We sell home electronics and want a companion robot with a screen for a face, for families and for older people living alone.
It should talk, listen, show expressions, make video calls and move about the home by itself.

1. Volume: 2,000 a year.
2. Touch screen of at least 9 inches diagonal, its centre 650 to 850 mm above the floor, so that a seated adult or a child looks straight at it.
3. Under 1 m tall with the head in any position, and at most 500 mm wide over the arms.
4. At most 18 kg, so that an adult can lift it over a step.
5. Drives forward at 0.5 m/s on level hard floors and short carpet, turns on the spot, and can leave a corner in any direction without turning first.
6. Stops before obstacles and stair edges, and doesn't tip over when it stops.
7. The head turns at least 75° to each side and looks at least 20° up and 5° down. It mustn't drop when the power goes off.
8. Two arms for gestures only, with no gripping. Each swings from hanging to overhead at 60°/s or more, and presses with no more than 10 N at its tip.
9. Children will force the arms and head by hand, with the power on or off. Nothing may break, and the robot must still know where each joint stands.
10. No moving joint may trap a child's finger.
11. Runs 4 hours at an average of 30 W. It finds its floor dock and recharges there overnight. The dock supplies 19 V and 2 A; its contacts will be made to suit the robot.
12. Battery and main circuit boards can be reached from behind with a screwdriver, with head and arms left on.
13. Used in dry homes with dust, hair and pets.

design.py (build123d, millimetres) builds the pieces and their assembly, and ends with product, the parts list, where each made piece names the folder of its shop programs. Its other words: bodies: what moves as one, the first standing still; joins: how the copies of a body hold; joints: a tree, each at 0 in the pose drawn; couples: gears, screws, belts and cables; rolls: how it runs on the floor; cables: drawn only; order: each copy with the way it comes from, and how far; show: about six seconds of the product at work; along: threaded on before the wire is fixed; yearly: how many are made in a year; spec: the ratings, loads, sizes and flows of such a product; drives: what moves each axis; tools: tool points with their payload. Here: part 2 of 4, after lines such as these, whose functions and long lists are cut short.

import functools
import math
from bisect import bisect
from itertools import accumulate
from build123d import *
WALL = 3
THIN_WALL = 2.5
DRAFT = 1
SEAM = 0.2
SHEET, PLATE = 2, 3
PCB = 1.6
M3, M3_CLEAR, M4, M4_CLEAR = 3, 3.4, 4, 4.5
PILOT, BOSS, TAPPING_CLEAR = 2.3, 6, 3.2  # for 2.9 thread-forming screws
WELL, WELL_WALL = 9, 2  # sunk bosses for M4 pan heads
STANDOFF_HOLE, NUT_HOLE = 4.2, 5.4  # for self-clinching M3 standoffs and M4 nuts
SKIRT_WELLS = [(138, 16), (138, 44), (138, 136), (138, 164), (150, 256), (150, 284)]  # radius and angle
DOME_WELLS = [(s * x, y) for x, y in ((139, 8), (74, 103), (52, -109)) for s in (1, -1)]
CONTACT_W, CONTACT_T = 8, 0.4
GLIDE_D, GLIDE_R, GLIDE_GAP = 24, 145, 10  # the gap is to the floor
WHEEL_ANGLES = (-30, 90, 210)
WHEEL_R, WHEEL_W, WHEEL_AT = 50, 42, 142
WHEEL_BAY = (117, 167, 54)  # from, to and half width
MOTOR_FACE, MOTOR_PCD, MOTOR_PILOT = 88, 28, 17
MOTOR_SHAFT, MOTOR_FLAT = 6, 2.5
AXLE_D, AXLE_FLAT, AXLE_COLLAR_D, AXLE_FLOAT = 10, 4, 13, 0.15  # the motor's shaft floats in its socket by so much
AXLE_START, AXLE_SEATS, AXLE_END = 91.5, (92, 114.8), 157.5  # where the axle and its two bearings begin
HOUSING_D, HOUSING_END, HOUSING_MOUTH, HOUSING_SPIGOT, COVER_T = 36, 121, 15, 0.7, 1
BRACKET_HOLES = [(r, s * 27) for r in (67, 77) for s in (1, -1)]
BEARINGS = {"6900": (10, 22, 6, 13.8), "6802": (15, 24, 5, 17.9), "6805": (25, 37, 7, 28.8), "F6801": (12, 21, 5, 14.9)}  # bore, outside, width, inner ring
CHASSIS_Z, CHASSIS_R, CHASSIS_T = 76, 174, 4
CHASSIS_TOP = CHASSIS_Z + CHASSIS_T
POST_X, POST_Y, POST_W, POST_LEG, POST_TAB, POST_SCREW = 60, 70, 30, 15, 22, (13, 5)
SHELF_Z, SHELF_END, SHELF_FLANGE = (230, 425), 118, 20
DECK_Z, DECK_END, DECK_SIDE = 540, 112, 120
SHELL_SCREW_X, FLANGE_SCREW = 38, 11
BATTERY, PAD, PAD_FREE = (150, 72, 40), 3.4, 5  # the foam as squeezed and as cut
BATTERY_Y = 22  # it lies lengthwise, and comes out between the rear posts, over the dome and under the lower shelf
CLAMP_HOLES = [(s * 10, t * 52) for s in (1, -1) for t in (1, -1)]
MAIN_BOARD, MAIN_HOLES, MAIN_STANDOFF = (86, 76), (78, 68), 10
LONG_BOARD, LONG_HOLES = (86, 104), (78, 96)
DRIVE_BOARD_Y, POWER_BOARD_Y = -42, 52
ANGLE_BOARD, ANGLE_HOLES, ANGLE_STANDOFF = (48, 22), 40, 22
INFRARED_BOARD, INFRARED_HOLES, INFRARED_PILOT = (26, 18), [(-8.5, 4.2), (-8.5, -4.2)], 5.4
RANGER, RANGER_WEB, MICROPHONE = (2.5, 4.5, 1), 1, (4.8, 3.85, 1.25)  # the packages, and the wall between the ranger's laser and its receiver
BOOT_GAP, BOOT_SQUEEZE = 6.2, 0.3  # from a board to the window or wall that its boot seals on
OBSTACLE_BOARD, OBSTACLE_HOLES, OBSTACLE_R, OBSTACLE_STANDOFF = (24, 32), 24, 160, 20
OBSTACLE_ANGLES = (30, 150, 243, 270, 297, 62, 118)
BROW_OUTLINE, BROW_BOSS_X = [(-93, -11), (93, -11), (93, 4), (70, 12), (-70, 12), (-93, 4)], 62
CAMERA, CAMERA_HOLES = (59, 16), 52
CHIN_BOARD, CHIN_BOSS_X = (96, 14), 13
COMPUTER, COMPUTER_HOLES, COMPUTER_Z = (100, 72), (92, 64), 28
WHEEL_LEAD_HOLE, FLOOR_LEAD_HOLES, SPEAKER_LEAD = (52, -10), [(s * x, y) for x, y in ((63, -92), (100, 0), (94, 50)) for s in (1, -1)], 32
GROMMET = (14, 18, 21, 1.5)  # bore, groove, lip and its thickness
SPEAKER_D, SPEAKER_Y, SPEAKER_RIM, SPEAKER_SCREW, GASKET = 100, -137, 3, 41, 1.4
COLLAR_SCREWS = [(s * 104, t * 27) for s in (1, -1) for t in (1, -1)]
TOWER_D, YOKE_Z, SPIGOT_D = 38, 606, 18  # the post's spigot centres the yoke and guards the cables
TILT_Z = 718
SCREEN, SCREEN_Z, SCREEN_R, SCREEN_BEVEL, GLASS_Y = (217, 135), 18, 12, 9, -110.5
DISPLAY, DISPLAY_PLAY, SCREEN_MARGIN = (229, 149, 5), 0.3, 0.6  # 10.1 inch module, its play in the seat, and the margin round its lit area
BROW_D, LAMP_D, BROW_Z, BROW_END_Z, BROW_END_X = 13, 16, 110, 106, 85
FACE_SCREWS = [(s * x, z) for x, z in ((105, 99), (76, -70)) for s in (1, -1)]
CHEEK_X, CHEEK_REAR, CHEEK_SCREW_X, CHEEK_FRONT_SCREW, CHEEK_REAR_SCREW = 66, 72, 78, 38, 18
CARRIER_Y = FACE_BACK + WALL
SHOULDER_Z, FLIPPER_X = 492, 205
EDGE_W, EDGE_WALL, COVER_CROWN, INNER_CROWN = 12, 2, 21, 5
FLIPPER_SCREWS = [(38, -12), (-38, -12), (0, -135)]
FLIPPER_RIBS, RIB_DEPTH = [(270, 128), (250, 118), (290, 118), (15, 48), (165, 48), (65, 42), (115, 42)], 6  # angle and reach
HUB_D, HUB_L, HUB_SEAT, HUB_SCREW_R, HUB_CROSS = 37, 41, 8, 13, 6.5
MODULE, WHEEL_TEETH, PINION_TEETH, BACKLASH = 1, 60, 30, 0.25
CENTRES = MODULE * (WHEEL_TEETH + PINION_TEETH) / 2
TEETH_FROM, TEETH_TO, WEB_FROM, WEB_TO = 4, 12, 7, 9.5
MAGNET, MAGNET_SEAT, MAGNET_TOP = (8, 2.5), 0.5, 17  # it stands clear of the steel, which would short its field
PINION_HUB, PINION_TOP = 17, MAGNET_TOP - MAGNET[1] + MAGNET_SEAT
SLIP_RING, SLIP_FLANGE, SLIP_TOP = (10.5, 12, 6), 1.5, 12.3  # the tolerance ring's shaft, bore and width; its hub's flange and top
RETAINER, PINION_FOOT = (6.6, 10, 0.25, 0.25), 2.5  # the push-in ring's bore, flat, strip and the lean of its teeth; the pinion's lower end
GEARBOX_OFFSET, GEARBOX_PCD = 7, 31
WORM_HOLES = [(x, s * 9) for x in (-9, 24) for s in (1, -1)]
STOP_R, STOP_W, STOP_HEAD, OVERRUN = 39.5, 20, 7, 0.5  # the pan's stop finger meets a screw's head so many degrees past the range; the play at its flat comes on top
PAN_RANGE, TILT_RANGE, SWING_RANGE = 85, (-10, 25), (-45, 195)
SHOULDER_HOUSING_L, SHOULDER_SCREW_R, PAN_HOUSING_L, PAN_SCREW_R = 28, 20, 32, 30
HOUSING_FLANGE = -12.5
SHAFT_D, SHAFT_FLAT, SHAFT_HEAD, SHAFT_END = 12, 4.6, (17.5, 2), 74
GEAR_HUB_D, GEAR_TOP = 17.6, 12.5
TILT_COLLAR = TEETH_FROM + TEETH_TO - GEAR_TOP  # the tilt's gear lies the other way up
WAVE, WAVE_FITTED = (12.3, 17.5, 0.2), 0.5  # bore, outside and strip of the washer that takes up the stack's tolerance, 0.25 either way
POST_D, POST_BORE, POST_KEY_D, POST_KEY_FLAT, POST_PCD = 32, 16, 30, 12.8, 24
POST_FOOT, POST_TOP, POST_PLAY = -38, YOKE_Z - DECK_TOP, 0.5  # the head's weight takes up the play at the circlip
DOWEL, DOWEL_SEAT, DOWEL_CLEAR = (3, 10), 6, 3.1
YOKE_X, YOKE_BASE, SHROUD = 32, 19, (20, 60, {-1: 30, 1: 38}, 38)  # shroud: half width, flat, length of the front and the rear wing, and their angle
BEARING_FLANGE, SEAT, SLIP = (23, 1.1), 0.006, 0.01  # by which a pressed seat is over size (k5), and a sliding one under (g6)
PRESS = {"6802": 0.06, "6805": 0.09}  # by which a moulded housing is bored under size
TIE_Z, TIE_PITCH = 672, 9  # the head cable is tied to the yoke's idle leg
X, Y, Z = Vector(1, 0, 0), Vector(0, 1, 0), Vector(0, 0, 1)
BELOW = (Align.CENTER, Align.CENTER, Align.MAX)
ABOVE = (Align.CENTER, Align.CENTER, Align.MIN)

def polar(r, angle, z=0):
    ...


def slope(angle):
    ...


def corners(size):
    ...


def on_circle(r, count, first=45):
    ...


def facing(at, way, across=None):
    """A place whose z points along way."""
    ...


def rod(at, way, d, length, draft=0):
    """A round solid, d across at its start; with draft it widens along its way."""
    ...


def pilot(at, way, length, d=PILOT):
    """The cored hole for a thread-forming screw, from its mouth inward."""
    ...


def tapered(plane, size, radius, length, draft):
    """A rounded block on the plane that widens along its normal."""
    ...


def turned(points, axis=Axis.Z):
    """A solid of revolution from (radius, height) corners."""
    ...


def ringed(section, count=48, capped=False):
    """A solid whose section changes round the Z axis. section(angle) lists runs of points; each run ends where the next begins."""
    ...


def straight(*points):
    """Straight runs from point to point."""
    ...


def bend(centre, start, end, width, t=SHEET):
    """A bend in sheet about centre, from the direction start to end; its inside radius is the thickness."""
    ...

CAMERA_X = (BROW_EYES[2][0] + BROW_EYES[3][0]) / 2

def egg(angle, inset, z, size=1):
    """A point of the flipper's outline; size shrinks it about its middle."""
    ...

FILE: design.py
@functools.cache
def flipper_dome(crown, inset=0, past=0):
    """A solid half of the flipper, standing on the band's ledge at z = 1."""
    edge, high = EDGE_WALL + SEAM + inset, EDGE_W / 2 - inset * 0.75
    def section(angle):
        dome = [egg(angle, edge + 0.15, high + (crown - inset * 0.25) * (1 - s * s), s) for s in (1, 0.85, 0.7, 0.5, 0.3, 0.15, 0.04)]
        return [[egg(angle, edge, 1 - past), dome[0]], dome]

    return ringed(section, 32, capped=True)


def make_flipper_band():
    def section(angle):
        half = EDGE_W / 2
        return straight(*(egg(angle, inset, z) for inset, z in [(0, 0), (0.2, half), (EDGE_WALL - 0.1, half), (EDGE_WALL, 1), (5.5, 1), (5.5, -1), (EDGE_WALL, -1), (EDGE_WALL - 0.1, -half), (0.2, -half), (0, 0)]))

    with BuildPart() as band:
        add(ringed(section, 32))
    return band.part


def make_flipper_cover():
    with BuildPart() as cover:
        add(flipper_dome(COVER_CROWN))
        add(flipper_dome(COVER_CROWN, THIN_WALL, 1), mode=Mode.SUBTRACT)
        add(Compound([rod((x, y, -1), Z, BOSS, 30, 0.6) for x, y in FLIPPER_SCREWS]).intersect(flipper_dome(COVER_CROWN, 1.2, 3)))
        add([pilot((x, y, -1), Z, 13 if x else 16) for x, y in FLIPPER_SCREWS], mode=Mode.SUBTRACT)
    return cover.part


def flipper_rib(angle, reach):
    """A rib from the hub's seat outward, deepest at the seat."""
    start = HUB_D / 2 + 0.3
    with BuildPart() as rib:
        for z, end, width in ((EDGE_W, reach, 1.6), (-RIB_DEPTH + 0.5, start + 0.4 * (reach - start), 1.2)):
            with BuildSketch(Plane((0, 0, z), x_dir=polar(1, angle))):
                with Locations((start, 0)):
                    Rectangle(end - start, width, align=(Align.MIN, Align.CENTER))
        loft(ruled=True)
    return rib.part


def make_flipper_inner():
    """Built with its face up; it is turned over into the band."""
    with BuildPart() as inner:
        add(flipper_dome(INNER_CROWN))
        add(flipper_dome(INNER_CROWN, THIN_WALL, 1), mode=Mode.SUBTRACT)
        pads = [rod((x, y, 1), Z, 10, 12, DRAFT) for x, y in FLIPPER_SCREWS] + [rod((0, 0, HUB_SEAT - THIN_WALL), Z, HUB_D + 5, 6, 5)]
        add(Compound(pads).intersect(flipper_dome(INNER_CROWN, 1.2, 3)))
        add(rod((0, 0, -RIB_DEPTH), Z, HUB_D + 2.2, RIB_DEPTH + HUB_SEAT - 1, 0.6) - rod((0, 0, HUB_SEAT), -Z, HUB_D - 0.6, 20, 0.6))
        add(Compound([flipper_rib(*rib) for rib in FLIPPER_RIBS]).intersect(flipper_dome(INNER_CROWN, 1.2, 8)))
        add([rod((x, y, 3.5), Z, 6.2, 10, DRAFT) + rod((x, y, 0), Z, TAPPING_CLEAR, 5) for x, y in FLIPPER_SCREWS], mode=Mode.SUBTRACT)
        add(rod((0, 0, HUB_SEAT), Z, HUB_D + 2 * SEAM, 5, DRAFT), mode=Mode.SUBTRACT)
        add([rod((x, y, 0), Z, TAPPING_CLEAR, 12) for x, y in on_circle(HUB_SCREW_R, 3, 180)], mode=Mode.SUBTRACT)
    return inner.part


# ---------------------------------------------------------------- Frame


def spun(points, angle):
    return [tuple(Vector(p).rotate(Axis.Z, angle))[:2] for p in points]


POST_PLACES = [Pos(s * POST_X, t * POST_Y, CHASSIS_TOP) * Rot(0, 0, 90 - 90 * s) for s in (1, -1) for t in (1, -1)]
FOOT_SCREWS = [(x, y + s * POST_SCREW[1]) for x, y in corners((2 * (POST_X + POST_SCREW[0]), 2 * POST_Y)) for s in (1, -1)]
CAP_SCREWS = corners((2 * (POST_X - POST_SCREW[0]), 2 * POST_Y))
WHEEL_MOTOR_HOLES = on_circle(MOTOR_PCD / 2, 4)
BRACKET_SCREWS = [p for angle in WHEEL_ANGLES for p in spun(BRACKET_HOLES, angle)]
SKIRT_SCREWS = [tuple(polar(r, angle))[:2] for r, angle in SKIRT_WELLS]
GLIDES = on_circle(GLIDE_R, 3, 30)  # between the wheels
CLAMP_SCREWS = [(x, BATTERY_Y + y) for x, y in spun(CLAMP_HOLES, 90)]
DRIVE_STANDOFFS = [(x, DRIVE_BOARD_Y + y) for x, y in corners(MAIN_HOLES)]
POWER_STANDOFFS = [(x, POWER_BOARD_Y + y) for x, y in corners(LONG_HOLES)]
OBSTACLE_STANDOFFS = [p for angle in OBSTACLE_ANGLES for p in spun([(OBSTACLE_R, s * OBSTACLE_HOLES / 2) for s in (1, -1)], angle)]
CABLE_HOLES = [(s * WHEEL_LEAD_HOLE[0], WHEEL_LEAD_HOLE[1]) for s in (1, -1)] + FLOOR_LEAD_HOLES


def make_chassis():
    inner, _, half = WHEEL_BAY
    with BuildPart() as chassis:
        with BuildSketch() as plate:
            Circle(CHASSIS_R)
            with PolarLocations(inner + 50, len(WHEEL_ANGLES), WHEEL_ANGLES[0]):
                RectangleRounded(100, 2 * half - 4, 6, mode=Mode.SUBTRACT)
            fillet(plate.vertices().filter_by(lambda v: math.hypot(v.X, v.Y) > CHASSIS_R - 0.1), 5)
            with Locations(CABLE_HOLES):
                Circle(GROMMET[1] / 2, mode=Mode.SUBTRACT)
        extrude(amount=CHASSIS_T)
        with Locations(FOOT_SCREWS + BRACKET_SCREWS + SKIRT_SCREWS + DOME_WELLS + CLAMP_SCREWS + GLIDES):
            Hole(M4 / 2)
        with Locations(OBSTACLE_STANDOFFS):
            Hole(STANDOFF_HOLE / 2)
    return chassis.part


def make_wheel_bracket():
    """The axle runs along X at z = 0."""
    top, width = CHASSIS_Z - WHEEL_R, 68
    knee = Vector(MOTOR_FACE - PLATE, 0, top - 2 * PLATE)
    with BuildPart() as bracket:
        with BuildSketch(Plane.YZ.offset(MOTOR_FACE)):
            Polygon((-width / 2, knee.Z), (-width / 2, -2), (-16, -18.5), (16, -18.5), (width / 2, -2), (width / 2, knee.Z), align=None)
            fillet(vertices().filter_by(lambda v: v.Y < 0), 6)
            Circle(MOTOR_PILOT / 2, mode=Mode.SUBTRACT)  # centres the motor from one side and the housing from the other
            with Locations(WHEEL_MOTOR_HOLES):
                Circle(M3_CLEAR / 2, mode=Mode.SUBTRACT)
        extrude(amount=PLATE)
        add(bend(knee, X, Z, width, PLATE))
        with BuildSketch(Plane.XY.offset(top - PLATE)):
            with Locations((knee.X, 0)):
                Rectangle(23.5, width, align=(Align.MAX, Align.CENTER))
            fillet(vertices().group_by(Axis.X)[0], 4)
            with Locations(BRACKET_HOLES):
                Circle(M4_CLEAR / 2, mode=Mode.SUBTRACT)
        extrude(amount=PLATE)
    return bracket.part


SHELF_SCREW_Z = [z + SHEET / 2 - FLANGE_SCREW for z in SHELF_Z]


def make_frame_post():
    """A channel with its web's back on x = 0, a foot between its legs and a cap the other way."""
    t, height = SHEET, DECK_Z - CHASSIS_TOP
    web, leg = POST_W - 4 * t, height - 2 * 26
    with BuildPart() as post:
        with BuildSketch(Plane.YZ):
            with Locations((0, height / 2)):
                Rectangle(web, leg + 2 * t)
                Rectangle(web - t, height - 4 * t)
            with Locations([(0, z - CHASSIS_TOP) for z in SHELF_SCREW_Z]):
                Circle(M4_CLEAR / 2, mode=Mode.SUBTRACT)
            with Locations([(0, z) for z in (60, 180, 260, 400)]):  # for cable ties
                SlotOverall(24, 7, rotation=90, mode=Mode.SUBTRACT)
        extrude(amount=t)
        for s in (1, -1):
            add(bend((2 * t, s * web / 2, height / 2), -X, Y * s, leg + 2 * t))
            with Locations((2 * t, s * (POST_W - t) / 2, height / 2)):
                Box(POST_LEG - 2 * t, t, leg + 2 * t, align=(Align.MIN, Align.CENTER, Align.CENTER))
        add([bend((2 * t, 0, 2 * t), -X, -Z, web - t), bend((-t, 0, height - 2 * t), X, Z, web - t)])
        for way, start, z, hole, places in ((1, 2 * t, 0, M4_CLEAR, (1, -1)), (-1, t, height - t, NUT_HOLE, (0,))):
            with BuildSketch(Plane.XY.offset(z)):
                with Locations((way * (start + POST_TAB) / 2, 0)):
                    Rectangle(POST_TAB - start, web - t)
                fillet(vertices().filter_by(lambda v: abs(v.X) > POST_TAB - 1), 2)
                with Locations([(way * POST_SCREW[0], s * POST_SCREW[1]) for s in places]):
                    Circle(hole / 2, mode=Mode.SUBTRACT)
            extrude(amount=t)
    return post.part


def flange(edge, out, rise, width, height, holes=()):
    """A square flange on a sheet lying from z = 0 up. edge: the middle of its outer face; rise: 1 up or -1 down; holes: (along, height, diameter)."""
    t, up = SHEET, Z * rise
    centre = Vector(edge) - out * 2 * t + Z * (t / 2) + up * 1.5 * t
    with BuildPart() as lip:
        add(bend(centre, -up, out, width))
        with BuildSketch(Plane(Vector(edge) + Z * (t / 2), x_dir=up.cross(out), z_dir=out)):
            with Locations((0, 1.5 * t)):
                Rectangle(width, height - 2 * t, align=(Align.CENTER, Align.MIN))
            fillet(vertices().group_by(Axis.Y)[-1], 3)
            for along, high, d in holes:
                with Locations((along, high)):
                    Circle(d / 2, mode=Mode.SUBTRACT)
        extrude(amount=-t)
    return lip.part


SHELL_FLANGE_W = 2 * SHELL_SCREW_X + 20


def shell_flanges(end):
    """The front flange takes the front shell from behind; the rear one has nuts for the rear shell."""
    return [flange((0, side * end, 0), Y * side, side, SHELL_FLANGE_W, SHELF_FLANGE, [(s * SHELL_SCREW_X, FLANGE_SCREW, d) for s in (1, -1)]) for side, d in ((-1, M4_CLEAR), (1, NUT_HOLE))]


def make_shelf():
    """The lower one carries the drive and power boards, the upper one the joint board. Leads, and a driver for the battery's screws, pass between its ears."""
    t = SHEET
    with BuildPart() as shelf:
        with BuildSketch():
            Rectangle(SHELL_FLANGE_W, 2 * (SHELF_END - 2 * t))
            with Locations((0, POST_Y), (0, -POST_Y)):
                Rectangle(2 * (POST_X - 2 * t), POST_W)
            with GridLocations(0, 74, 1, 3):
                RectangleRounded(60, 52, 10, mode=Mode.SUBTRACT)
            with Locations(corners(MAIN_HOLES) + DRIVE_STANDOFFS + POWER_STANDOFFS):
                Circle(STANDOFF_HOLE / 2, mode=Mode.SUBTRACT)
        extrude(amount=t)
        add([flange((s * POST_X, u * POST_Y, 0), X * s, -1, POST_W, SHELF_FLANGE, [(0, FLANGE_SCREW, NUT_HOLE)]) for s in (1, -1) for u in (1, -1)])
        add(shell_flanges(SHELF_END))
    return shelf.part


GEARMOTOR_HOLES = on_circle(GEARBOX_PCD / 2, 6, 30)[::2]
SHOULDER_MOTOR_HOLES = [(x, y - CENTRES - GEARBOX_OFFSET) for x, y in GEARMOTOR_HOLES]
PAN_MOTOR_HOLES = spun(SHOULDER_MOTOR_HOLES, 180)
PAN_STANDOFFS = [(s * ANGLE_HOLES / 2, CENTRES) for s in (1, -1)]
STOP_SCREWS = [p for s in (1, -1) for p in spun([(s * (STOP_W + STOP_HEAD) / 2, -STOP_R)], s * (PAN_RANGE + OVERRUN))]


def make_deck():
    t, width = SHEET, 76
    axis = SHOULDER_Z - DECK_Z
    x, y = DECK_SIDE - 2 * t, DECK_END - 2 * t
    with BuildPart() as deck:
        with BuildSketch():
            half = [(SHELL_FLANGE_W / 2, -y), (SHELL_FLANGE_W / 2, 4 - y), (POST_X + 4, -POST_Y - POST_W / 2), (x - 4, -width / 2), (x, -width / 2)]
            half += [(a, -b) for a, b in half[::-1]]
            Polygon(*half, *[(-a, -b) for a, b in half], align=None)
            Circle(BEARINGS["6805"][3] / 2 + 1, mode=Mode.SUBTRACT)
            with Locations((70, 0), (-70, 0)):
                RectangleRounded(40, 66, 10, mode=Mode.SUBTRACT)
            with Locations((0, -68)):
                RectangleRounded(56, 46, 10, mode=Mode.SUBTRACT)
            for places, d in ((CAP_SCREWS, M4_CLEAR), (COLLAR_SCREWS + STOP_SCREWS, NUT_HOLE), (on_circle(PAN_SCREW_R, 4), TAPPING_CLEAR), (PAN_MOTOR_HOLES, M3_CLEAR),
                              (PAN_STANDOFFS, STANDOFF_HOLE), ([(0, CENTRES)], 12.1)):
                with Locations(places):
                    Circle(d / 2, mode=Mode.SUBTRACT)
        extrude(amount=t)
        add(shell_flanges(DECK_END))
        for s in (1, -1):
            add(bend((s * x, 0, -t), Z, X * s, width))
            with BuildSketch(Plane((s * DECK_SIDE, 0, axis), x_dir=Y * s, z_dir=X * s)):
                low = -CENTRES - GEARBOX_OFFSET - 24
                Polygon((-width / 2, -axis - t), (-width / 2, 0), (-22, low), (22, low), (width / 2, 0), (width / 2, -axis - t), align=None)
                fillet(vertices().filter_by(lambda v: v.Y < 1), 10)
                for places, d in (([(0, 0)], 20.5), (on_circle(SHOULDER_SCREW_R, 4), TAPPING_CLEAR), (SHOULDER_MOTOR_HOLES, M3_CLEAR), ([(0, -CENTRES)], 12.1)):
                    with Locations(places):
                        Circle(d / 2, mode=Mode.SUBTRACT)
            extrude(amount=-t)
    return deck.part


CLAMP_TOP = BATTERY[2] + 2 * PAD


def make_battery_clamp():
    """A strap over the pack, with a lug at each end of it; its top lies from z = 0 up."""
    t, width, tongue, foot = SHEET, 38, 26, 17
    x, y = BATTERY[0] / 2 + 0.5 + t, BATTERY[1] / 2 + 1 + t
    with BuildPart() as clamp:
        with BuildSketch():
            Rectangle(width, 2 * (y - 2 * t))
            Rectangle(2 * (x + 1 - 2 * t), tongue)
        extrude(amount=t)
        add([flange((s * (x + 1), 0, 0), X * s, -1, tongue, 22) for s in (1, -1)])
        for s in (1, -1):
            add([bend((0, s * (y - 2 * t), -t), Z, Y * s, width), bend((0, s * (y + t), 2 * t - CLAMP_TOP), Y * -s, -Z, width)])
            with Locations((0, s * (y - t / 2), -t)):
                Box(width, t, CLAMP_TOP - 3 * t, align=BELOW)
            with BuildSketch(Plane.XY.offset(-CLAMP_TOP)):
                with Locations((0, s * (y + t + foot / 2))):
                    Rectangle(width, foot)
                fillet(vertices().filter_by(lambda v: abs(v.Y) > y + 10), 3)
                with Locations([p for p in CLAMP_HOLES if p[1] * s > 0]):
                    Circle(M4_CLEAR / 2, mode=Mode.SUBTRACT)
            extrude(amount=t)
    return clamp.part


def make_battery_pad():
    with BuildPart() as pad:
        with BuildSketch():
            RectangleRounded(BATTERY[0] - 20, BATTERY[1] - 26, 5)
        extrude(amount=PAD_FREE)
    return pad.part


CONTACT_PATH = [(-7, 0), (18, 0), (28, -18), (38, -18), (44, -7)]


def make_charging_contact():
    """A leaf that hangs through the skirt's floor and rides up on the dock's pad."""
    with BuildPart() as leaf:
        with BuildSketch(Plane.YZ):
            with BuildLine():
                FilletPolyline([(y, z + CONTACT_T / 2) for y, z in CONTACT_PATH], radius=2 + CONTACT_T / 2)
            trace(line_width=CONTACT_T)
        extrude(amount=CONTACT_W / 2, both=True)
        Hole(TAPPING_CLEAR / 2)
    return leaf.part


def make_glide():
    """Hangs from the chassis at z = 0 and catches the robot when it tips; its screw is sunk from below."""
    r, low = GLIDE_D / 2, GLIDE_GAP - CHASSIS_Z
    with BuildPart() as glide:
        add(turned([(M4_CLEAR / 2, 0), (r, 0), (r, low + 4), (r - 4, low), (WELL / 2, low), (WELL / 2, -WALL), (M4_CLEAR / 2, -WALL)]))
    return glide.part


# ---------------------------------------------------------------- Drives


def seat_bore(bearing, length, stock):
    """The room for a bearing at each end of a housing that runs from z = 0 down, with a shoulder between them. stock: what the mould leaves for boring."""
    _, outside, width, _ = BEARINGS[bearing]
    r, waist = (outside - PRESS[bearing]) / 2, outside / 2 - 1.3
    half = [(r + 0.3, 0), (r - stock, 0.6 + 2 * stock), (r - stock, width), (waist + 0.15, width)]
    return turned([(0, 0), *[(a, -z) for a, z in half], (waist, -length / 2), *[(a, z - length) for a, z in half[::-1]], (0, -length)])


def keg(d, top, middle, bottom):
    """A round body that is widest at the mould's parting."""
    return turned([(0, top), (d / 2, top), (d / 2 + (top - middle) * slope(0.6), middle), (d / 2, bottom), (0, bottom)])


EDGE_BREAK = 0.4
HOUSING_START = MOTOR_FACE + PLATE
HOUSING_SPIGOT_R, HOUSING_SEAT_R = (MOTOR_PILOT - 0.03) / 2, BEARINGS["6900"][1] / 2
HOUSING_OUTSIDE = [(HOUSING_SPIGOT_R - 0.3, HOUSING_START - HOUSING_SPIGOT), (HOUSING_SPIGOT_R, HOUSING_START - HOUSING_SPIGOT + 0.3), (HOUSING_SPIGOT_R, HOUSING_START),
                   (HOUSING_D / 2 - EDGE_BREAK, HOUSING_START), (HOUSING_D / 2, HOUSING_START + EDGE_BREAK), (HOUSING_D / 2, HOUSING_END - EDGE_BREAK), (HOUSING_D / 2 - EDGE_BREAK, HOUSING_END)]
HOUSING_INSIDE = [(HOUSING_SEAT_R + EDGE_BREAK, HOUSING_END), (HOUSING_SEAT_R, HOUSING_END - EDGE_BREAK), (HOUSING_SEAT_R, AXLE_SEATS[0]), (HOUSING_MOUTH / 2, AXLE_SEATS[0])]


def make_axle_housing():
    """One H7 bore, into which the axle slides with both its bearings; the spigot centres it on the motor's pilot hole."""
    with BuildPart() as housing:
        add(turned([*HOUSING_OUTSIDE, *HOUSING_INSIDE, (HOUSING_MOUTH / 2, HOUSING_START - HOUSING_SPIGOT)]))
        with Locations([(x, y, HOUSING_END) for x, y in WHEEL_MOTOR_HOLES]):
            Hole(M3_CLEAR / 2)
    return housing.part


def make_axle_cover():
    """Shuts the bearings in, and keeps hair out."""
    with BuildPart() as cover:
        Cylinder(HOUSING_D / 2, COVER_T, align=ABOVE)
        Hole(HOUSING_MOUTH / 2)
        with Locations(WHEEL_MOTOR_HOLES):
            Hole(M3_CLEAR / 2)
    return cover.part


def flanged_housing(bearing, length, screw_r, stock):
    """A bearing tube with a flange at mid height, and bosses that reach up to the plate at z = 0."""
    middle = HOUSING_FLANGE
    with BuildPart() as housing:
        add(keg(BEARINGS[bearing][1] + 5, 0, middle - THIN_WALL, -length))
        side = max(screw_r * 1.414 + 10, BEARINGS[bearing][1] + 25 if screw_r < 25 else 0)
        add(tapered(Plane((0, 0, middle), x_dir=X, z_dir=-Z), (side, side), 6, THIN_WALL, DRAFT))
        add([rod((x, y, 0), -Z, BOSS, 1 - middle, 0.6) for x, y in on_circle(screw_r, 4)])
        add([tapered(Plane(polar(screw_r - 5, angle, -2), x_dir=polar(1, angle), z_dir=-Z), (8, 1.6), 0.3, -1 - middle, DRAFT) for angle in range(45, 360, 90)])
        add([pilot((x, y, 0), -Z, 16) for x, y in on_circle(screw_r, 4)] + [seat_bore(bearing, length, stock)], mode=Mode.SUBTRACT)
    return housing.part


SENSOR_GAP = 2.8  # from a magnet to the face of its angle board
SHOULDER_BOARD = -SHOULDER_HOUSING_L - SHAFT_HEAD[1] + MAGNET_SEAT - MAGNET[1] - SENSOR_GAP


def make_shoulder_housing(stock=0):
    with BuildPart() as housing:
        add(flanged_housing("6802", SHOULDER_HOUSING_L, SHOULDER_SCREW_R, stock))
        add([rod((x, y, SHOULDER_BOARD), Z, BOSS, -14 - SHOULDER_BOARD, 0.6) for x, y in on_circle(ANGLE_HOLES / 2, 2, 0)])
        add([pilot((x, y, SHOULDER_BOARD), Z, 19.8) for x, y in on_circle(ANGLE_HOLES / 2, 2, 0)], mode=Mode.SUBTRACT)
    return housing.part


def make_pan_housing(stock=0):
    return flanged_housing("6805", PAN_HOUSING_L, PAN_SCREW_R, stock)


def flat_cut(flat, z0, z1, way=-1):
    """What a mill takes off to leave a flat, on the -X side or the other."""
    return Solid.make_box(20, 40, z1 - z0, Plane((flat if way > 0 else -flat - 20, -20, z0)))


def keyed_bore(d, flat, z0, z1):
    """The room for a shaft with a flat on its -X side."""
    return rod((0, 0, z0), Z, d, z1 - z0).cut(flat_cut(flat, z0, z1))


def moulded_bore(d, flat, end, seat, mouth):
    """A bore that is straight from its end to the seat's height, and opens with draft from there to its mouth."""
    with BuildPart() as bore:
        for z, more in ((end, 0), (seat, 0), (mouth, abs(mouth - seat) * slope(0.6))):
            with BuildSketch(Plane.XY.offset(z)):
                Circle(d / 2 + more)
                if flat:
                    with Locations((-flat - more, 0)):
                        Rectangle(d, 2 * d, align=(Align.MAX, Align.CENTER), mode=Mode.SUBTRACT)
        loft(ruled=True)
    return bore.part


AXLE_FLAT_FROM = HOUSING_END + 2
AXLE_SEAT_R, AXLE_STUB_R, AXLE_COLLAR_FROM, WHEEL_SEAT = (AXLE_D + SEAT) / 2, (AXLE_D - 0.03) / 2, AXLE_SEATS[0] + BEARINGS["6900"][2], AXLE_SEATS[1] + BEARINGS["6900"][2]
AXLE_MOTOR_END = [(AXLE_SEAT_R - EDGE_BREAK, AXLE_START), (AXLE_SEAT_R, AXLE_START + EDGE_BREAK), (AXLE_SEAT_R, AXLE_COLLAR_FROM), (AXLE_COLLAR_D / 2, AXLE_COLLAR_FROM)]
AXLE_WHEEL_END = [(AXLE_COLLAR_D / 2, AXLE_SEATS[1]), (AXLE_SEAT_R, AXLE_SEATS[1]), (AXLE_SEAT_R, WHEEL_SEAT), (AXLE_STUB_R, WHEEL_SEAT + 0.5), (AXLE_STUB_R, AXLE_END - EDGE_BREAK),
                  (AXLE_STUB_R - EDGE_BREAK, AXLE_END)]
AXLE_SOCKET, SOCKET_PILOT, SOCKET_DRILL, END_THREAD, END_DRILL = 9, 5.1, 13, 8, 11


def shaft(profile):
    return turned([(0, profile[0][1]), *profile, (0, profile[-1][1])])


def groove(z, d, width):
    return turned([(d / 2, z), (d, z), (d, z + width), (d / 2, z + width)])


def tapped(at, way, d=M4, core=3.3, thread=END_THREAD, drill=END_DRILL):
    """A blind tapped hole, with the drill's point."""
    return turned([(0, 0), (d / 2, 0), (d / 2, thread), (core / 2, thread), (core / 2, drill), (0, drill + core * 0.3)]).moved(facing(at, way))


def axle_socket():
    """The section that takes the motor's flatted shaft: it passes torque, and no load of the wheel's."""
    r, flat = (MOTOR_SHAFT + AXLE_FLOAT) / 2, MOTOR_FLAT + AXLE_FLOAT / 2
    with BuildSketch() as section:
        Circle(r)
        with Locations((-flat, 0)):
            Rectangle(r, 2 * r, align=(Align.MAX, Align.CENTER), mode=Mode.SUBTRACT)
    return section.face()


def make_axle():
    """A bearing is pressed on from each end, by its inner ring, up to the collar."""
    with BuildPart() as axle:
        add(shaft(AXLE_MOTOR_END + AXLE_WHEEL_END))
        add([flat_cut(AXLE_FLAT, AXLE_FLAT_FROM, AXLE_END), tapped((0, 0, AXLE_END), -Z)], mode=Mode.SUBTRACT)
        add(turned([(0, 0), (SOCKET_PILOT / 2, 0), (SOCKET_PILOT / 2, SOCKET_DRILL), (0, SOCKET_DRILL + 0.3 * SOCKET_PILOT)]).moved(Pos(0, 0, AXLE_START)), mode=Mode.SUBTRACT)
        with BuildSketch(Plane.XY.offset(AXLE_START)):
            add(axle_socket())
        extrude(amount=AXLE_SOCKET, mode=Mode.SUBTRACT)
    return axle.part


SHAFT_START = -SHEET - SHOULDER_HOUSING_L - SHAFT_HEAD[1]
SHAFT_CROSS = FLIPPER_X - DECK_SIDE - HUB_SEAT - HUB_CROSS
SHAFT_GROOVE = (9, 1.15)  # for DIN 6799 9 clips
SHAFT_STEP = -SHEET - 0.5
SHAFT_R, SHAFT_SEAT_R = (SHAFT_D - SLIP) / 2, (BEARINGS["6802"][0] - SLIP) / 2
SHAFT_PROFILE = [(SHAFT_HEAD[0] / 2 - EDGE_BREAK, SHAFT_START), (SHAFT_HEAD[0] / 2, SHAFT_START + EDGE_BREAK), (SHAFT_HEAD[0] / 2, SHAFT_START + SHAFT_HEAD[1]), (SHAFT_SEAT_R, SHAFT_START + SHAFT_HEAD[1]),
                 (SHAFT_SEAT_R, SHAFT_STEP - EDGE_BREAK), (SHAFT_SEAT_R - EDGE_BREAK, SHAFT_STEP), (SHAFT_R, SHAFT_STEP), (SHAFT_R, SHAFT_END - EDGE_BREAK), (SHAFT_R - EDGE_BREAK, SHAFT_END)]
WASHER_T = 2.5
CLIP_AT = GEAR_TOP + WAVE_FITTED + WASHER_T


def make_shoulder_shaft():
    with BuildPart() as part:
        add(shaft(SHAFT_PROFILE))
        add(groove(CLIP_AT, *SHAFT_GROOVE), mode=Mode.SUBTRACT)
        add([flat_cut(SHAFT_FLAT, SHAFT_STEP, SHAFT_END), rod((0, 0, SHAFT_START), Z, MAGNET[0] + 0.1, MAGNET_SEAT), rod((-10, 0, SHAFT_CROSS), X, M3, 20)], mode=Mode.SUBTRACT)
    return part.part


POST_GROOVE = (23.9, 1.3)  # for a DIN 471 25 circlip
POST_CLIP = -SHEET - PAN_HOUSING_L - POST_PLAY - POST_GROOVE[1]
POST_KEY_FROM, POST_KEY_TO, POST_THREAD, POST_DRILL = 2, TEETH_TO + PLATE + 0.2, 7, 10
POST_SEAT_R = (BEARINGS["6805"][0] - SLIP) / 2
POST_LIP, POST_END, POST_SPIGOT_R = POST_TOP - THIN_WALL - 0.1, POST_TOP + 2 * SHEET, SPIGOT_D / 2
POST_FOOT_END = [(POST_SEAT_R - EDGE_BREAK, POST_FOOT), (POST_SEAT_R, POST_FOOT + EDGE_BREAK), (POST_SEAT_R, POST_KEY_FROM), (POST_KEY_D / 2, POST_KEY_FROM), (POST_KEY_D / 2, POST_KEY_TO),
                 (POST_D / 2, POST_KEY_TO)]
POST_HEAD_END = [(POST_D / 2, POST_LIP), (POST_KEY_D / 2, POST_LIP), (POST_KEY_D / 2, POST_TOP - 0.3), (POST_KEY_D / 2 - 0.3, POST_TOP), (POST_SPIGOT_R, POST_TOP), (POST_SPIGOT_R, POST_END - 0.3),
                 (POST_SPIGOT_R - 0.3, POST_END)]
DOWEL_AT = (POST_PCD / 2, 0)


def make_pan_post():
    """The yoke is screwed straight onto its top, metal on metal, and clocked by a dowel."""
    with BuildPart() as post:
        add(shaft(POST_FOOT_END + POST_HEAD_END))
        Hole(POST_BORE / 2)
        add(groove(POST_CLIP, *POST_GROOVE), mode=Mode.SUBTRACT)
        add([flat_cut(POST_KEY_FLAT, POST_KEY_FROM, POST_KEY_TO), flat_cut(POST_KEY_FLAT, POST_LIP, POST_TOP)], mode=Mode.SUBTRACT)
        add([tapped((x, y, POST_TOP), -Z, M3, 2.5, POST_THREAD, POST_DRILL) for x, y in on_circle(POST_PCD / 2, 4)], mode=Mode.SUBTRACT)
        add(tapped((*DOWEL_AT, POST_TOP), -Z, DOWEL[0], DOWEL[0] - 0.1, DOWEL_SEAT + 0.5, DOWEL_SEAT + 1.5), mode=Mode.SUBTRACT)
    return post.part


TILT_END, TILT_KEY, KEY_PLAY = CHEEK_X + SHEET - 0.2, 4, 0.02
TILT_SEAT = YOKE_X + BEARING_FLANGE[1]
TILT_GROOVE = (11.5, 1.1)  # for a DIN 471 12 circlip
TILT_CLIP = -TILT_SEAT - TILT_GROOVE[1] - 0.1
TILT_RING_R = BEARINGS["F6801"][3] / 2
TILT_BEARING_END = [(SHAFT_R - EDGE_BREAK, -TILT_END), (SHAFT_R, EDGE_BREAK - TILT_END), (SHAFT_R, TILT_SEAT), (TILT_RING_R, TILT_SEAT), (TILT_RING_R, TILT_SEAT + 0.6),
                    (SHAFT_HEAD[0] / 2, TILT_SEAT + 0.6), (SHAFT_HEAD[0] / 2, YOKE_X + TILT_COLLAR)]
TILT_GEAR_END = [(SHAFT_R, YOKE_X + TILT_COLLAR), (SHAFT_R, TILT_END - EDGE_BREAK), (SHAFT_R - EDGE_BREAK, TILT_END)]
TILT_FLATS = [(SHAFT_FLAT, YOKE_X + TILT_COLLAR, TILT_END, -1)]  # height, from, to and side
TILT_FLATS += [(TILT_KEY - KEY_PLAY / 2, *span, s) for span in ((CHEEK_X, TILT_END), (-TILT_END, -CHEEK_X)) for s in (1, -1)]
TILT_STACK = TILT_COLLAR + SHEET  # by which the gear's washers and clip lie further out than at a shoulder


def make_tilt_shaft():
    """It slides through both bearings by hand."""
    with BuildPart() as part:
        add(shaft(TILT_BEARING_END + TILT_GEAR_END))
        add([groove(TILT_CLIP, *TILT_GROOVE), groove(YOKE_X + TILT_STACK + CLIP_AT, *SHAFT_GROOVE)], mode=Mode.SUBTRACT)
        add([flat_cut(*flat) for flat in TILT_FLATS] + [tapped((0, 0, s * TILT_END), Z * -s) for s in (1, -1)], mode=Mode.SUBTRACT)
    return part.part


def involute(teeth):
    """A spur gear's outline, 20 degrees, with a tooth on +X."""
    pitch = MODULE * teeth / 2
    base, root, tip = pitch * math.cos(math.radians(20)), pitch - 1.25 * MODULE, pitch + MODULE

    def half(r):
        roll = math.acos(min(base / r, 1))
        return math.degrees((math.pi * MODULE / 2 - BACKLASH / 2) / (2 * pitch) + slope(20) - math.radians(20) - math.tan(roll) + roll)

    edges = []
    for k in range(teeth):
        at, after = k * 360 / teeth, (k + 1) * 360 / teeth
        rising, falling = ([polar(r, at + s * half(r)) for r in (root, pitch - 0.1, tip)] for s in (-1, 1))
        edges += [Edge.make_three_point_arc(*rising), Edge.make_line(rising[-1], falling[-1]), Edge.make_three_point_arc(*falling[::-1]), Edge.make_line(falling[0], polar(root, after - half(root)))]
    return Face(Wire(edges))

@functools.cache
def gear_blank(teeth):
    with BuildPart() as gear:
        with BuildSketch(Plane.XY.offset(TEETH_FROM)):
            add(involute(teeth))
        extrude(amount=TEETH_TO - TEETH_FROM)
    return gear.part


RIM_D = MODULE * WHEEL_TEETH - 7  # inside a moulded gear's rim


def make_joint_gear():
    """Keyed by its shaft's flat. At a shoulder its hub reaches through the plate to the bearing's inner ring."""
    r = GEAR_HUB_D / 2
    with BuildPart() as gear:
        add(gear_blank(WHEEL_TEETH))
        add([rod((0, 0, WEB_TO), Z, RIM_D, 5, 2), rod((0, 0, WEB_FROM), -Z, RIM_D, 5, 2)], mode=Mode.SUBTRACT)
        add(turned([(0, -SHEET), (r, -SHEET), (r + 0.1, WEB_FROM), (r, GEAR_TOP), (0, GEAR_TOP)]))
        add(moulded_bore(SHAFT_D + 0.08, SHAFT_FLAT + 0.04, -SHEET, 6, GEAR_TOP), mode=Mode.SUBTRACT)
    return gear.part


def make_pan_gear():
    with BuildPart() as gear:
        add(gear_blank(WHEEL_TEETH))
        add([rod((0, 0, WEB_TO), Z, RIM_D, 5, 2), rod((0, 0, WEB_FROM), -Z, RIM_D, 5, 2)], mode=Mode.SUBTRACT)
        add(turned([(0, -SHEET), (14.3, -SHEET), (14.35, 0.5), (17.2, 0.5), (17.3, WEB_FROM), (17.2, TEETH_TO), (0, TEETH_TO)]))
        Hole(POST_SEAT_R + 0.1)
        add(moulded_bore(POST_KEY_D + 0.1, POST_KEY_FLAT + 0.05, POST_KEY_FROM, POST_KEY_FROM + 5, TEETH_TO), mode=Mode.SUBTRACT)
    return gear.part


def make_pan_stop():
    """A lever on the post's flat, over the gear; its finger reaches down to the stop screws' heads."""
    t, knee = PLATE, STOP_R - 1.5 * PLATE
    with BuildPart() as lever:
        with BuildSketch():
            Circle(POST_KEY_D / 2 + 8)
            Rectangle(STOP_W, knee, align=(Align.CENTER, Align.MAX))
            fillet(vertices().filter_by(lambda v: -knee + 1 < v.Y < 0 and abs(abs(v.X) - STOP_W / 2) < 0.1), 6)
        extrude(amount=t)
        add(keyed_bore(POST_KEY_D + 0.4, POST_KEY_FLAT + 0.2, 0, t), mode=Mode.SUBTRACT)
        add(bend((0, -knee, -t), Z, -Y, STOP_W, t))
        with Locations((0, -STOP_R, -t)):
            Box(STOP_W, t, TEETH_TO - t - 1, align=BELOW)
    return lever.part


MOTOR_TIP, PINION_PLAY = 13, 0.1


SLIP_FLANGE_D, PINION_ROOF_BORE = SLIP_RING[1] - 0.1, 6.4


def make_slip_hub():
    """Seats on the end of the motor shaft's flat; its flange backs the tolerance ring and pilots the pinion."""
    r, step = SLIP_RING[0] / 2, TEETH_FROM + SLIP_FLANGE
    with BuildPart() as hub:
        add(shaft([(SLIP_FLANGE_D / 2, TEETH_FROM), (SLIP_FLANGE_D / 2, step), (r, step), (r, SLIP_TOP)]))
        add(keyed_bore(MOTOR_SHAFT + PINION_PLAY, MOTOR_FLAT + PINION_PLAY / 2, TEETH_FROM, SLIP_TOP), mode=Mode.SUBTRACT)
    return hub.part


def make_pinion(stock=0):
    """Pressed over the ring on the bench, it slips on it at 0.9 N m (0.75 to 1.05) and holds again at any angle.
    It stays in mesh with the joint's gear, so a magnet on it reads the joint's true angle after a slip. stock: what sintering leaves in the bore."""
    r = SLIP_RING[1] / 2
    with BuildPart() as pinion:
        add(gear_blank(PINION_TEETH))
        add(rod((0, 0, PINION_FOOT), Z, PINION_HUB, PINION_TOP - PINION_FOOT))
        add([shaft([(r + 0.3, PINION_FOOT), (r - stock, PINION_FOOT + 0.3 + stock), (r - stock, SLIP_TOP)]), rod((0, 0, PINION_TOP), -Z, MAGNET[0] + 0.1, MAGNET_SEAT)], mode=Mode.SUBTRACT)
        Hole(PINION_ROOF_BORE / 2)
    return pinion.part


HUB_SLEEVE = 8  # from the axis to the cross screw's seat


def make_flipper_hub():
    """Its flipper end is at z = 0."""
    with BuildPart() as hub:
        add(rod((0, 0, 0), -Z, HUB_D, HUB_L, 0.6))
        add(rod((0, 0, -THIN_WALL), -Z, HUB_D - 2 * THIN_WALL, HUB_L, 0.6), mode=Mode.SUBTRACT)
        add(rod((0, 0, -HUB_L), Z, 2 * HUB_SLEEVE + 0.4, HUB_L - 1, 0.6))
        add([rod((x, y, -13), Z, BOSS + 2, 12, 0.6) for x, y in on_circle(HUB_SCREW_R, 3, 0)])
        add([tapered(Plane(polar(HUB_SLEEVE + 1, angle, -12.5), x_dir=polar(1, angle), z_dir=Z), (3, 5), 0.3, 11, DRAFT) for angle in range(0, 360, 120)])
        add([pilot((x, y, 0), -Z, 14) for x, y in on_circle(HUB_SCREW_R, 3, 0)], mode=Mode.SUBTRACT)
        add(moulded_bore(SHAFT_D + 0.1, SHAFT_FLAT + 0.05, DECK_SIDE + SHAFT_END + HUB_SEAT - FLIPPER_X, -5.9, -HUB_L), mode=Mode.SUBTRACT)
        add(hub_cross_hole(), mode=Mode.SUBTRACT)
    return hub.part


def hub_cross_hole():
    return rod((-HUB_SLEEVE + 0.4, 0, -HUB_CROSS), -X, 6.6, 50, DRAFT) + rod((-SHAFT_FLAT + 1, 0, -HUB_CROSS), -X, M3_CLEAR, 5)


def tilt_plate(side):
    """The outer face of a leg of the yoke, about the tilt axis; x points to the rear on the drive side."""
    return Plane((side * YOKE_X, 0, TILT_Z - YOKE_Z), x_dir=Y * side, z_dir=X * side)


TILT_MOTOR_HOLES = [(x, y - CENTRES) for x, y in WORM_HOLES]
TILT_STANDOFFS = [(s * ANGLE_HOLES / 2, -CENTRES) for s in (1, -1)]


def post_holes():
    with BuildSketch() as holes:
        Circle(SPIGOT_D / 2 + 0.1)
        with Locations(DOWEL_AT):
            Circle(DOWEL_CLEAR / 2)
        with Locations(on_circle(POST_PCD / 2, 4)):
            Circle(M3_CLEAR / 2)
    return holes.sketch


def make_yoke():
    """The leg that carries the tilt drive, and two wings that close the head's slot from inside, too near its wall for a finger."""
    t, low = SHEET, YOKE_Z - TILT_Z + 2 * SHEET
    half, flat, wings, angle = SHROUD
    with BuildPart() as yoke:
        with BuildSketch():
            Rectangle(YOKE_X - 2 * t, 2 * YOKE_BASE, align=(Align.MIN, Align.CENTER))
            Rectangle(2 * half, 2 * flat)
            add(post_holes(), mode=Mode.SUBTRACT)
        extrude(amount=t)
        for s in (1, -1):
            way = Y * s * math.cos(math.radians(angle)) + Z * math.sin(math.radians(angle))
            under = way.cross(X * s)
            centre = Vector(0, s * flat, 2 * t)
            add(bend(centre, -Z, under, 2 * half))
            with BuildSketch(Plane(centre + under * 2 * t, x_dir=X * s, z_dir=-under)):
                Rectangle(2 * half, wings[s], align=(Align.CENTER, Align.MIN))
                fillet(vertices().group_by(Axis.Y)[-1], 5)
            extrude(amount=t)
        add(bend((YOKE_X - 2 * t, 0, 2 * t), -Z, X, 2 * YOKE_BASE))
        with BuildSketch(tilt_plate(1)):
            top = [(31, -62), (31, -28), (17, YOKE_BASE), (-17, YOKE_BASE), (-27, -28), (-27, -62)]
            Polygon((-YOKE_BASE, low + 14), (-YOKE_BASE, low), (YOKE_BASE, low), (YOKE_BASE, low + 14), *top, align=None)
            fillet(vertices().filter_by(lambda v: v.Y > low + 15), 8)
            for places, d in (([(0, 0)], BEARINGS["F6801"][1]), (TILT_MOTOR_HOLES, M3_CLEAR), (TILT_STANDOFFS, STANDOFF_HOLE), ([(0, -CENTRES)], 12.1)):
                with Locations(places):
                    Circle(d / 2, mode=Mode.SUBTRACT)
        extrude(amount=-t)
    return yoke.part


def make_yoke_leg():
    """The idle leg; its foot lies on the yoke, under the same screws."""
    t, height = SHEET, TILT_Z - YOKE_Z - SHEET
    with BuildPart() as leg:
        with BuildSketch():
            with Locations((2 * t - YOKE_X, 0)):
                Rectangle(YOKE_X - 2 * t + YOKE_BASE, 2 * YOKE_BASE, align=(Align.MIN, Align.CENTER))
            fillet(vertices().group_by(Axis.X)[-1], 4)
            add(post_holes(), mode=Mode.SUBTRACT)
        extrude(amount=t)
        add(bend((2 * t - YOKE_X, 0, 2 * t), -Z, -X, 2 * YOKE_BASE))
        with BuildSketch(Plane.YZ.offset(-YOKE_X)):
            with Locations((0, 2 * t)):
                Rectangle(2 * YOKE_BASE, height + YOKE_BASE - 2 * t, align=(Align.CENTER, Align.MIN))
            fillet(vertices().group_by(Axis.Y)[-1], 8)
            with Locations((0, height)):
                Circle(BEARINGS["F6801"][1] / 2, mode=Mode.SUBTRACT)
            with Locations([(TIE_PITCH * (1 + s / 2), TIE_Z - YOKE_Z - t) for s in (1, -1)]):
                SlotOverall(7, 2.5, rotation=90, mode=Mode.SUBTRACT)
        extrude(amount=t)
    return leg.part


CHEEK_FLANGE = 22


def make_head_cheek(stock=0):
    """Lies with its inner face on z = 0; y runs from the display carrier to the rear shell. The broached key clocks it on the shaft; stock: what the laser leaves there."""
    t, front, rear = SHEET, 2 * CHEEK_FRONT_SCREW + 18, 2 * CHEEK_REAR_SCREW + 18
    y0, y1, screw = CARRIER_Y + t, CHEEK_REAR, CHEEK_SCREW_X - CHEEK_X - t / 2
    with BuildPart() as cheek:
        with BuildSketch():
            half = [(front / 2, y0 + 2 * t), (front / 2, y0 + 20), (rear / 2, 0), (rear / 2, y1 - 2 * t)]
            Polygon(*half, *[(-x, y) for x, y in half[::-1]], align=None)
            with Locations((0, -54)):
                RectangleRounded(36, 54, 10, mode=Mode.SUBTRACT)
            with Locations((0, 37)):
                RectangleRounded(28, 38, 10, mode=Mode.SUBTRACT)
            RectangleRounded(SHAFT_D - 2 * stock, 2 * (TILT_KEY - stock), 1, mode=Mode.SUBTRACT)
        extrude(amount=t)
        add(flange((0, y0, 0), -Y, 1, front, CHEEK_FLANGE, [(s * CHEEK_FRONT_SCREW, screw, M4_CLEAR + 0.3) for s in (1, -1)]))
        add(flange((0, y1, 0), Y, 1, rear, CHEEK_FLANGE, [(s * CHEEK_REAR_SCREW, screw, NUT_HOLE) for s in (1, -1)]))
    return cheek.part


COMPUTER_STANDOFFS = [(x, COMPUTER_Z + z) for x, z in corners(COMPUTER_HOLES)]
CARRIER_SCREWS = corners((2 * CHEEK_SCREW_X, 2 * CHEEK_FRONT_SCREW))


def make_display_carrier():
    """Lies in the plane of the face, x to the right and y up."""
    (top_x, top), (low_x, low) = FACE_SCREWS[0], FACE_SCREWS[2]
    edge, above, below = DISPLAY[0] / 2, SCREEN_Z + DISPLAY[1] / 2, SCREEN_Z - DISPLAY[1] / 2
    with BuildPart() as carrier:
        with BuildSketch():
            half = [(low_x - 12, below), (low_x - 7, low - 6), (low_x + 7, low - 6), (edge, below), (edge, above), (top_x + 6, top + 5), (top_x - 8, top + 5), (top_x - 16, above)]
            Polygon(*half, *[(-x, y) for x, y in half[::-1]], align=None)
            fillet(vertices(), 3)
            with Locations((0, COMPUTER_Z)):
                RectangleRounded(74, 96, 8, mode=Mode.SUBTRACT)
            with Locations((0, -38)):
                RectangleRounded(100, 14, 6, mode=Mode.SUBTRACT)
            for places, d in ((FACE_SCREWS, TAPPING_CLEAR), (CARRIER_SCREWS, NUT_HOLE), (COMPUTER_STANDOFFS, STANDOFF_HOLE)):
                with Locations(places):
                    Circle(d / 2, mode=Mode.SUBTRACT)
        extrude(amount=SHEET)
    return carrier.part


DISPLAY_PAD, GASKET_FREE = 3.5, 2  # as cut, before they are squeezed


def make_display_pad():
    with BuildPart() as pad:
        with BuildSketch():
            RectangleRounded(DISPLAY[0] - 2, DISPLAY[1] - 2, 3)
            RectangleRounded(DISPLAY[0] - 22, DISPLAY[1] - 22, 3, mode=Mode.SUBTRACT)
        extrude(amount=DISPLAY_PAD)
    return pad.part


def make_speaker_gasket():
    with BuildPart() as gasket:
        Cylinder(SPEAKER_D / 2, GASKET_FREE, align=ABOVE)
        Hole(SPEAKER_D / 2 - 5)
    return gasket.part


def make_microphone_boot():
    """Grips the microphone and seals it to its pinhole."""
    with BuildPart() as cap:
        with BuildSketch():
            RectangleRounded(MICROPHONE[0] + 2.4, MICROPHONE[1] + 2.4, 2)
        extrude(amount=BOOT_GAP + BOOT_SQUEEZE)
        Box(*MICROPHONE, align=ABOVE, mode=Mode.SUBTRACT)
        Hole(1.6)
    return cap.part


def make_sensor_boot():
    """Its web parts the laser from the receiver all the way to the window."""
    height = BOOT_GAP + BOOT_SQUEEZE
    with BuildPart() as cap:
        with BuildSketch():
            RectangleRounded(6.5, 9, 2.2)
        extrude(amount=height)
        Box(*RANGER, align=ABOVE, mode=Mode.SUBTRACT)
        for s in (1, -1):
            for z, size in ((RANGER[2], (2.2, 1.6)), (height, (4.2, 2.9))):
                with BuildSketch(Plane.XY.offset(z)):
                    with Locations((0, s * (RANGER_WEB + size[1]) / 2)):
                        RectangleRounded(*size, 0.5)
            loft(ruled=True, mode=Mode.SUBTRACT)
    return cap.part


SPEAKER_BOX_DEPTH = 46


def make_speaker_box():
    """The lead's hole is shut with hot-melt after wiring."""
    r = SPEAKER_D / 2
    with BuildPart() as box:
        add(rod((0, 0, SPEAKER_BOX_DEPTH), -Z, SPEAKER_D - 7, SPEAKER_BOX_DEPTH, 1.5))
        fillet(edges().filter_by(GeomType.CIRCLE).sort_by(Axis.Z)[-1], 6)
        add(tapered(Plane((0, 0, THIN_WALL), x_dir=X, z_dir=-Z), (SPEAKER_D + 6, SPEAKER_D + 6), 12, THIN_WALL, DRAFT))
        add(turned([(r + 0.2, 1), (r + 0.2, 0), (r + 0.5, -THIN_WALL), (r + 1.7, -THIN_WALL), (r + 1.8, 1)]))  # centres the speaker
        with BuildPart(mode=Mode.SUBTRACT) as room:
            add(rod((0, 0, SPEAKER_BOX_DEPTH - THIN_WALL), -Z, SPEAKER_D - 7 - 2 * THIN_WALL, SPEAKER_BOX_DEPTH, 1.5))
            fillet(room.edges().filter_by(GeomType.CIRCLE).sort_by(Axis.Z)[-1], 3.5)
        with Locations(corners((2 * SPEAKER_SCREW,) * 2)):
            Hole(TAPPING_CLEAR / 2)
        with Locations((0, SPEAKER_LEAD, SPEAKER_BOX_DEPTH)):
            Hole(2.5, 5)
    return box.part


# ---------------------------------------------------------------- Circuit boards


def board(size, holes, hole=TAPPING_CLEAR):
    with BuildPart() as pcb:
        with BuildSketch():
            RectangleRounded(*size, 2)
        extrude(amount=PCB)
        with Locations(holes):
            Hole(hole / 2)
    return pcb.part


def make_power_board():
    return board(LONG_BOARD, corners(LONG_HOLES))


def make_drive_board():
    return board(MAIN_BOARD, corners(MAIN_HOLES))


def make_joint_board():
    return board(MAIN_BOARD, corners(MAIN_HOLES))


def make_angle_board():
    return board(ANGLE_BOARD, on_circle(ANGLE_HOLES / 2, 2, 0))


def make_infrared_board():
    return board(INFRARED_BOARD, INFRARED_HOLES)


def make_obstacle_board():
    return board(OBSTACLE_BOARD, on_circle(OBSTACLE_HOLES / 2, 2, 90))


def make_brow_board():
    with BuildPart() as pcb:
        with BuildSketch():
            Polygon(*BROW_OUTLINE, align=None)
            with Locations((CAMERA_X, BROW_Z - BROW_END_Z + 4)):  # a notch for the camera module
                RectangleRounded(CAMERA[0] + 2, CAMERA[1] + 10, 1, mode=Mode.SUBTRACT)
        extrude(amount=PCB)
        with Locations(on_circle(BROW_BOSS_X, 2, 0)):
            Hole(TAPPING_CLEAR / 2)
    return pcb.part


def make_chin_board():
    return board(CHIN_BOARD, on_circle(CHIN_BOSS_X, 2, 0))


# ---------------------------------------------------------------- Bought parts


def pan_screw(d, length, head, height, point=0.12):
    """ISO 7045, or a thread-forming screw with the same head; cross recess."""
    with BuildPart() as screw:
        add(turned([(0, -length), (d * (0.5 - min(point, 0.4)), -length), (d / 2, d * point - length), (d / 2, 0), (head / 2, 0), (head / 2, height * 0.45), (head * 0.3, height), (0, height)]))
        with Locations((0, 0, height)):
            Box(head * 0.5, d * 0.2, height * 0.55, align=BELOW, mode=Mode.SUBTRACT)
            Box(d * 0.2, head * 0.5, height * 0.55, align=BELOW, mode=Mode.SUBTRACT)
    return screw.part


def ring(bore, outside, height, z=0):
    with BuildPart() as part:
        with Locations((0, 0, z)):
            Cylinder(outside / 2, height, align=ABOVE)
        Hole(bore / 2)
    return part.part


def make_tolerance_ring():
    """A split band of spring strip, with waves that the pinion's bore presses in."""
    seat, bore, width = SLIP_RING
    with BuildPart() as band:
        with BuildSketch():
            Circle(seat / 2 + 0.2)
            with PolarLocations(seat / 2, 12, 15):
                Rectangle(2, 1.6)
            Circle(bore / 2 + 0.03, mode=Mode.INTERSECT)
            Circle(seat / 2 - 0.01, mode=Mode.SUBTRACT)
            Rectangle(bore, 0.5, align=(Align.MIN, Align.CENTER), mode=Mode.SUBTRACT)
        extrude(amount=width)
    return band.part


def make_pinion_retainer():
    """Lies under the slip hub's flange, at z = 0, and keeps the pinion on while it slips; its six teeth bite into the pinion's bore."""
    bore, flat, t, lean = RETAINER
    tip = SLIP_RING[1] / 2 + 0.03
    with BuildPart() as retainer:
        with BuildSketch(Plane.XZ):
            Polygon((bore / 2, 0), (bore / 2, -t), (flat / 2, -t), (tip, -t - lean), (tip, -lean), (flat / 2, 0), align=None)
        revolve(axis=Axis.Z)
        with PolarLocations(tip, 6):
            Box(1.8, 3.4, 2, mode=Mode.SUBTRACT)
    return retainer.part


def make_wave_washer():
    """Three waves, drawn 0.15 into the face on each side."""
    bore, outside, t = WAVE

    def section(angle):
        z = WAVE_FITTED / 2 + (WAVE_FITTED + 0.3 - t) / 2 * math.cos(math.radians(3 * angle))
        return straight(*(polar(d / 2, angle, z + s * t / 2) for d, s in ((bore, -1), (outside, -1), (outside, 1), (bore, 1), (bore, -1))))

    with BuildPart() as washer:
        add(ringed(section, 24))
    return washer.part


def make_dowel():
    """ISO 2338."""
    r, length = DOWEL[0] / 2, DOWEL[1]
    with BuildPart() as dowel:
        add(shaft([(r - 0.3, 0), (r, 0.3), (r, length - 0.3), (r - 0.3, length)]))
    return dowel.part


def bearing_rings(name):
    bore, outside, width, inner = BEARINGS[name]
    outer = ring(inner + 0.3, outside, width)
    if name[0] == "F":
        outer += ring(outside - 1, *BEARING_FLANGE, width - BEARING_FLANGE[1])
    return ring(bore, inner, width), outer


def e_clip(d, outside, t):
    """DIN 6799."""
    with BuildPart() as clip:
        Cylinder(outside / 2, t, align=ABOVE)
        Hole(d / 2)
        Box(outside, 0.85 * d, 3, align=(Align.MIN, Align.CENTER, Align.CENTER), mode=Mode.SUBTRACT)
    return clip.part


def circlip(seat, outside):
    """DIN 471, for a groove of that diameter and width."""
    with BuildPart() as clip:
        Cylinder(outside / 2, seat[1] - 0.1, align=ABOVE)
        Hole(seat[0] / 2)
        Box(16, 2, 3, align=(Align.MIN, Align.CENTER, Align.CENTER), mode=Mode.SUBTRACT)
    return clip.part


def make_clinch_nut():
    with BuildPart() as nut:
        Cylinder(3.95, 2, align=ABOVE)
        Cylinder(NUT_HOLE / 2, 0.9, align=BELOW)
        Hole(M4 / 2)
    return nut.part


def cap_screw(d, length, head, key):
    """ISO 4762."""
    with BuildPart() as screw:
        add(turned([(0, -length), (0.39 * d, -length), (d / 2, 0.12 * d - length), (d / 2, 0), (head / 2, 0), (head / 2, 0.9 * d), (0.45 * head, d), (0, d)]))
        with BuildSketch(Plane.XY.offset(d)):
            RegularPolygon(key / 2, 6, major_radius=False)
        extrude(amount=-0.55 * d, mode=Mode.SUBTRACT)
    return screw.part


def make_grommet():
    """A push-in grommet: a lip above, a tapered barb below."""
    bore, waist, lip, t = GROMMET
    with BuildPart() as grommet:
        add(turned([(0, -t), (waist / 2 - 0.5, -t), (waist / 2 + 0.6, 0), (waist / 2, 0), (waist / 2, CHASSIS_T), (lip / 2, CHASSIS_T), (lip / 2, CHASSIS_T + t), (0, CHASSIS_T + t)]))
        Hole(bore / 2)
    return grommet.part


def make_magnet():
    with BuildPart() as magnet:
        Cylinder(MAGNET[0] / 2, MAGNET[1], align=ABOVE)
    return magnet.part


def motor_output(root, tip, flat_from):
    with BuildPart() as output:
        add(rod((0, 0, root), Z, MOTOR_SHAFT, tip - root))
        add(flat_cut(MOTOR_FLAT, flat_from, tip), mode=Mode.SUBTRACT)
    return output.part


def make_wheel_motor():
    """Planetary gearbox, motor and encoder; its face is at z = 0."""
    with BuildPart() as motor:
        add(turned([(0, 2), (MOTOR_PILOT / 2, 2), (MOTOR_PILOT / 2, 0), (18, 0), (18, -28), (17.5, -28), (17.5, -70), (16, -72), (12, -72), (12, -79), (0, -79)]))
        add([rod((x, y, 0), -Z, M3, 7) for x, y in WHEEL_MOTOR_HOLES] + [rod((0, 0, -8), Z, MOTOR_SHAFT + 0.04, 11)], mode=Mode.SUBTRACT)
    return motor.part


def make_joint_motor():
    """Spur gearbox of 37 with its output off centre, on the Z axis; its face is at z = 0."""
    with BuildPart() as motor:
        with Locations((0, -GEARBOX_OFFSET)):
            add(turned([(0, 0), (18.5, 0), (18.5, -26.5), (16.4, -26.5), (16.4, -48), (15, -49.5), (5, -49.5), (5, -52), (0, -52)]))
        add(rod((0, 0, 0), Z, 12, 4))
        add([rod((x, y - GEARBOX_OFFSET, 0), -Z, M3, 6) for x, y in GEARMOTOR_HOLES] + [rod((0, 0, -6), Z, MOTOR_SHAFT + 0.04, 11)], mode=Mode.SUBTRACT)
    return motor.part


def make_tilt_motor():
    """Worm gearbox of 46 x 32 with its motor along +X; its face is at z = 0."""
    with BuildPart() as motor:
        with BuildSketch():
            with Locations((8, 0)):
                RectangleRounded(46, 32, 3)
        extrude(amount=-21.5)
        add([rod((31, 3, -14.5), X, 24.4, 31), rod((0, 0, 0), Z, 12, 4)])
        add([rod((x, y, 0), -Z, M3, 6) for x, y in WORM_HOLES] + [rod((0, 0, -6), Z, MOTOR_SHAFT + 0.04, 11)], mode=Mode.SUBTRACT)
    return motor.part
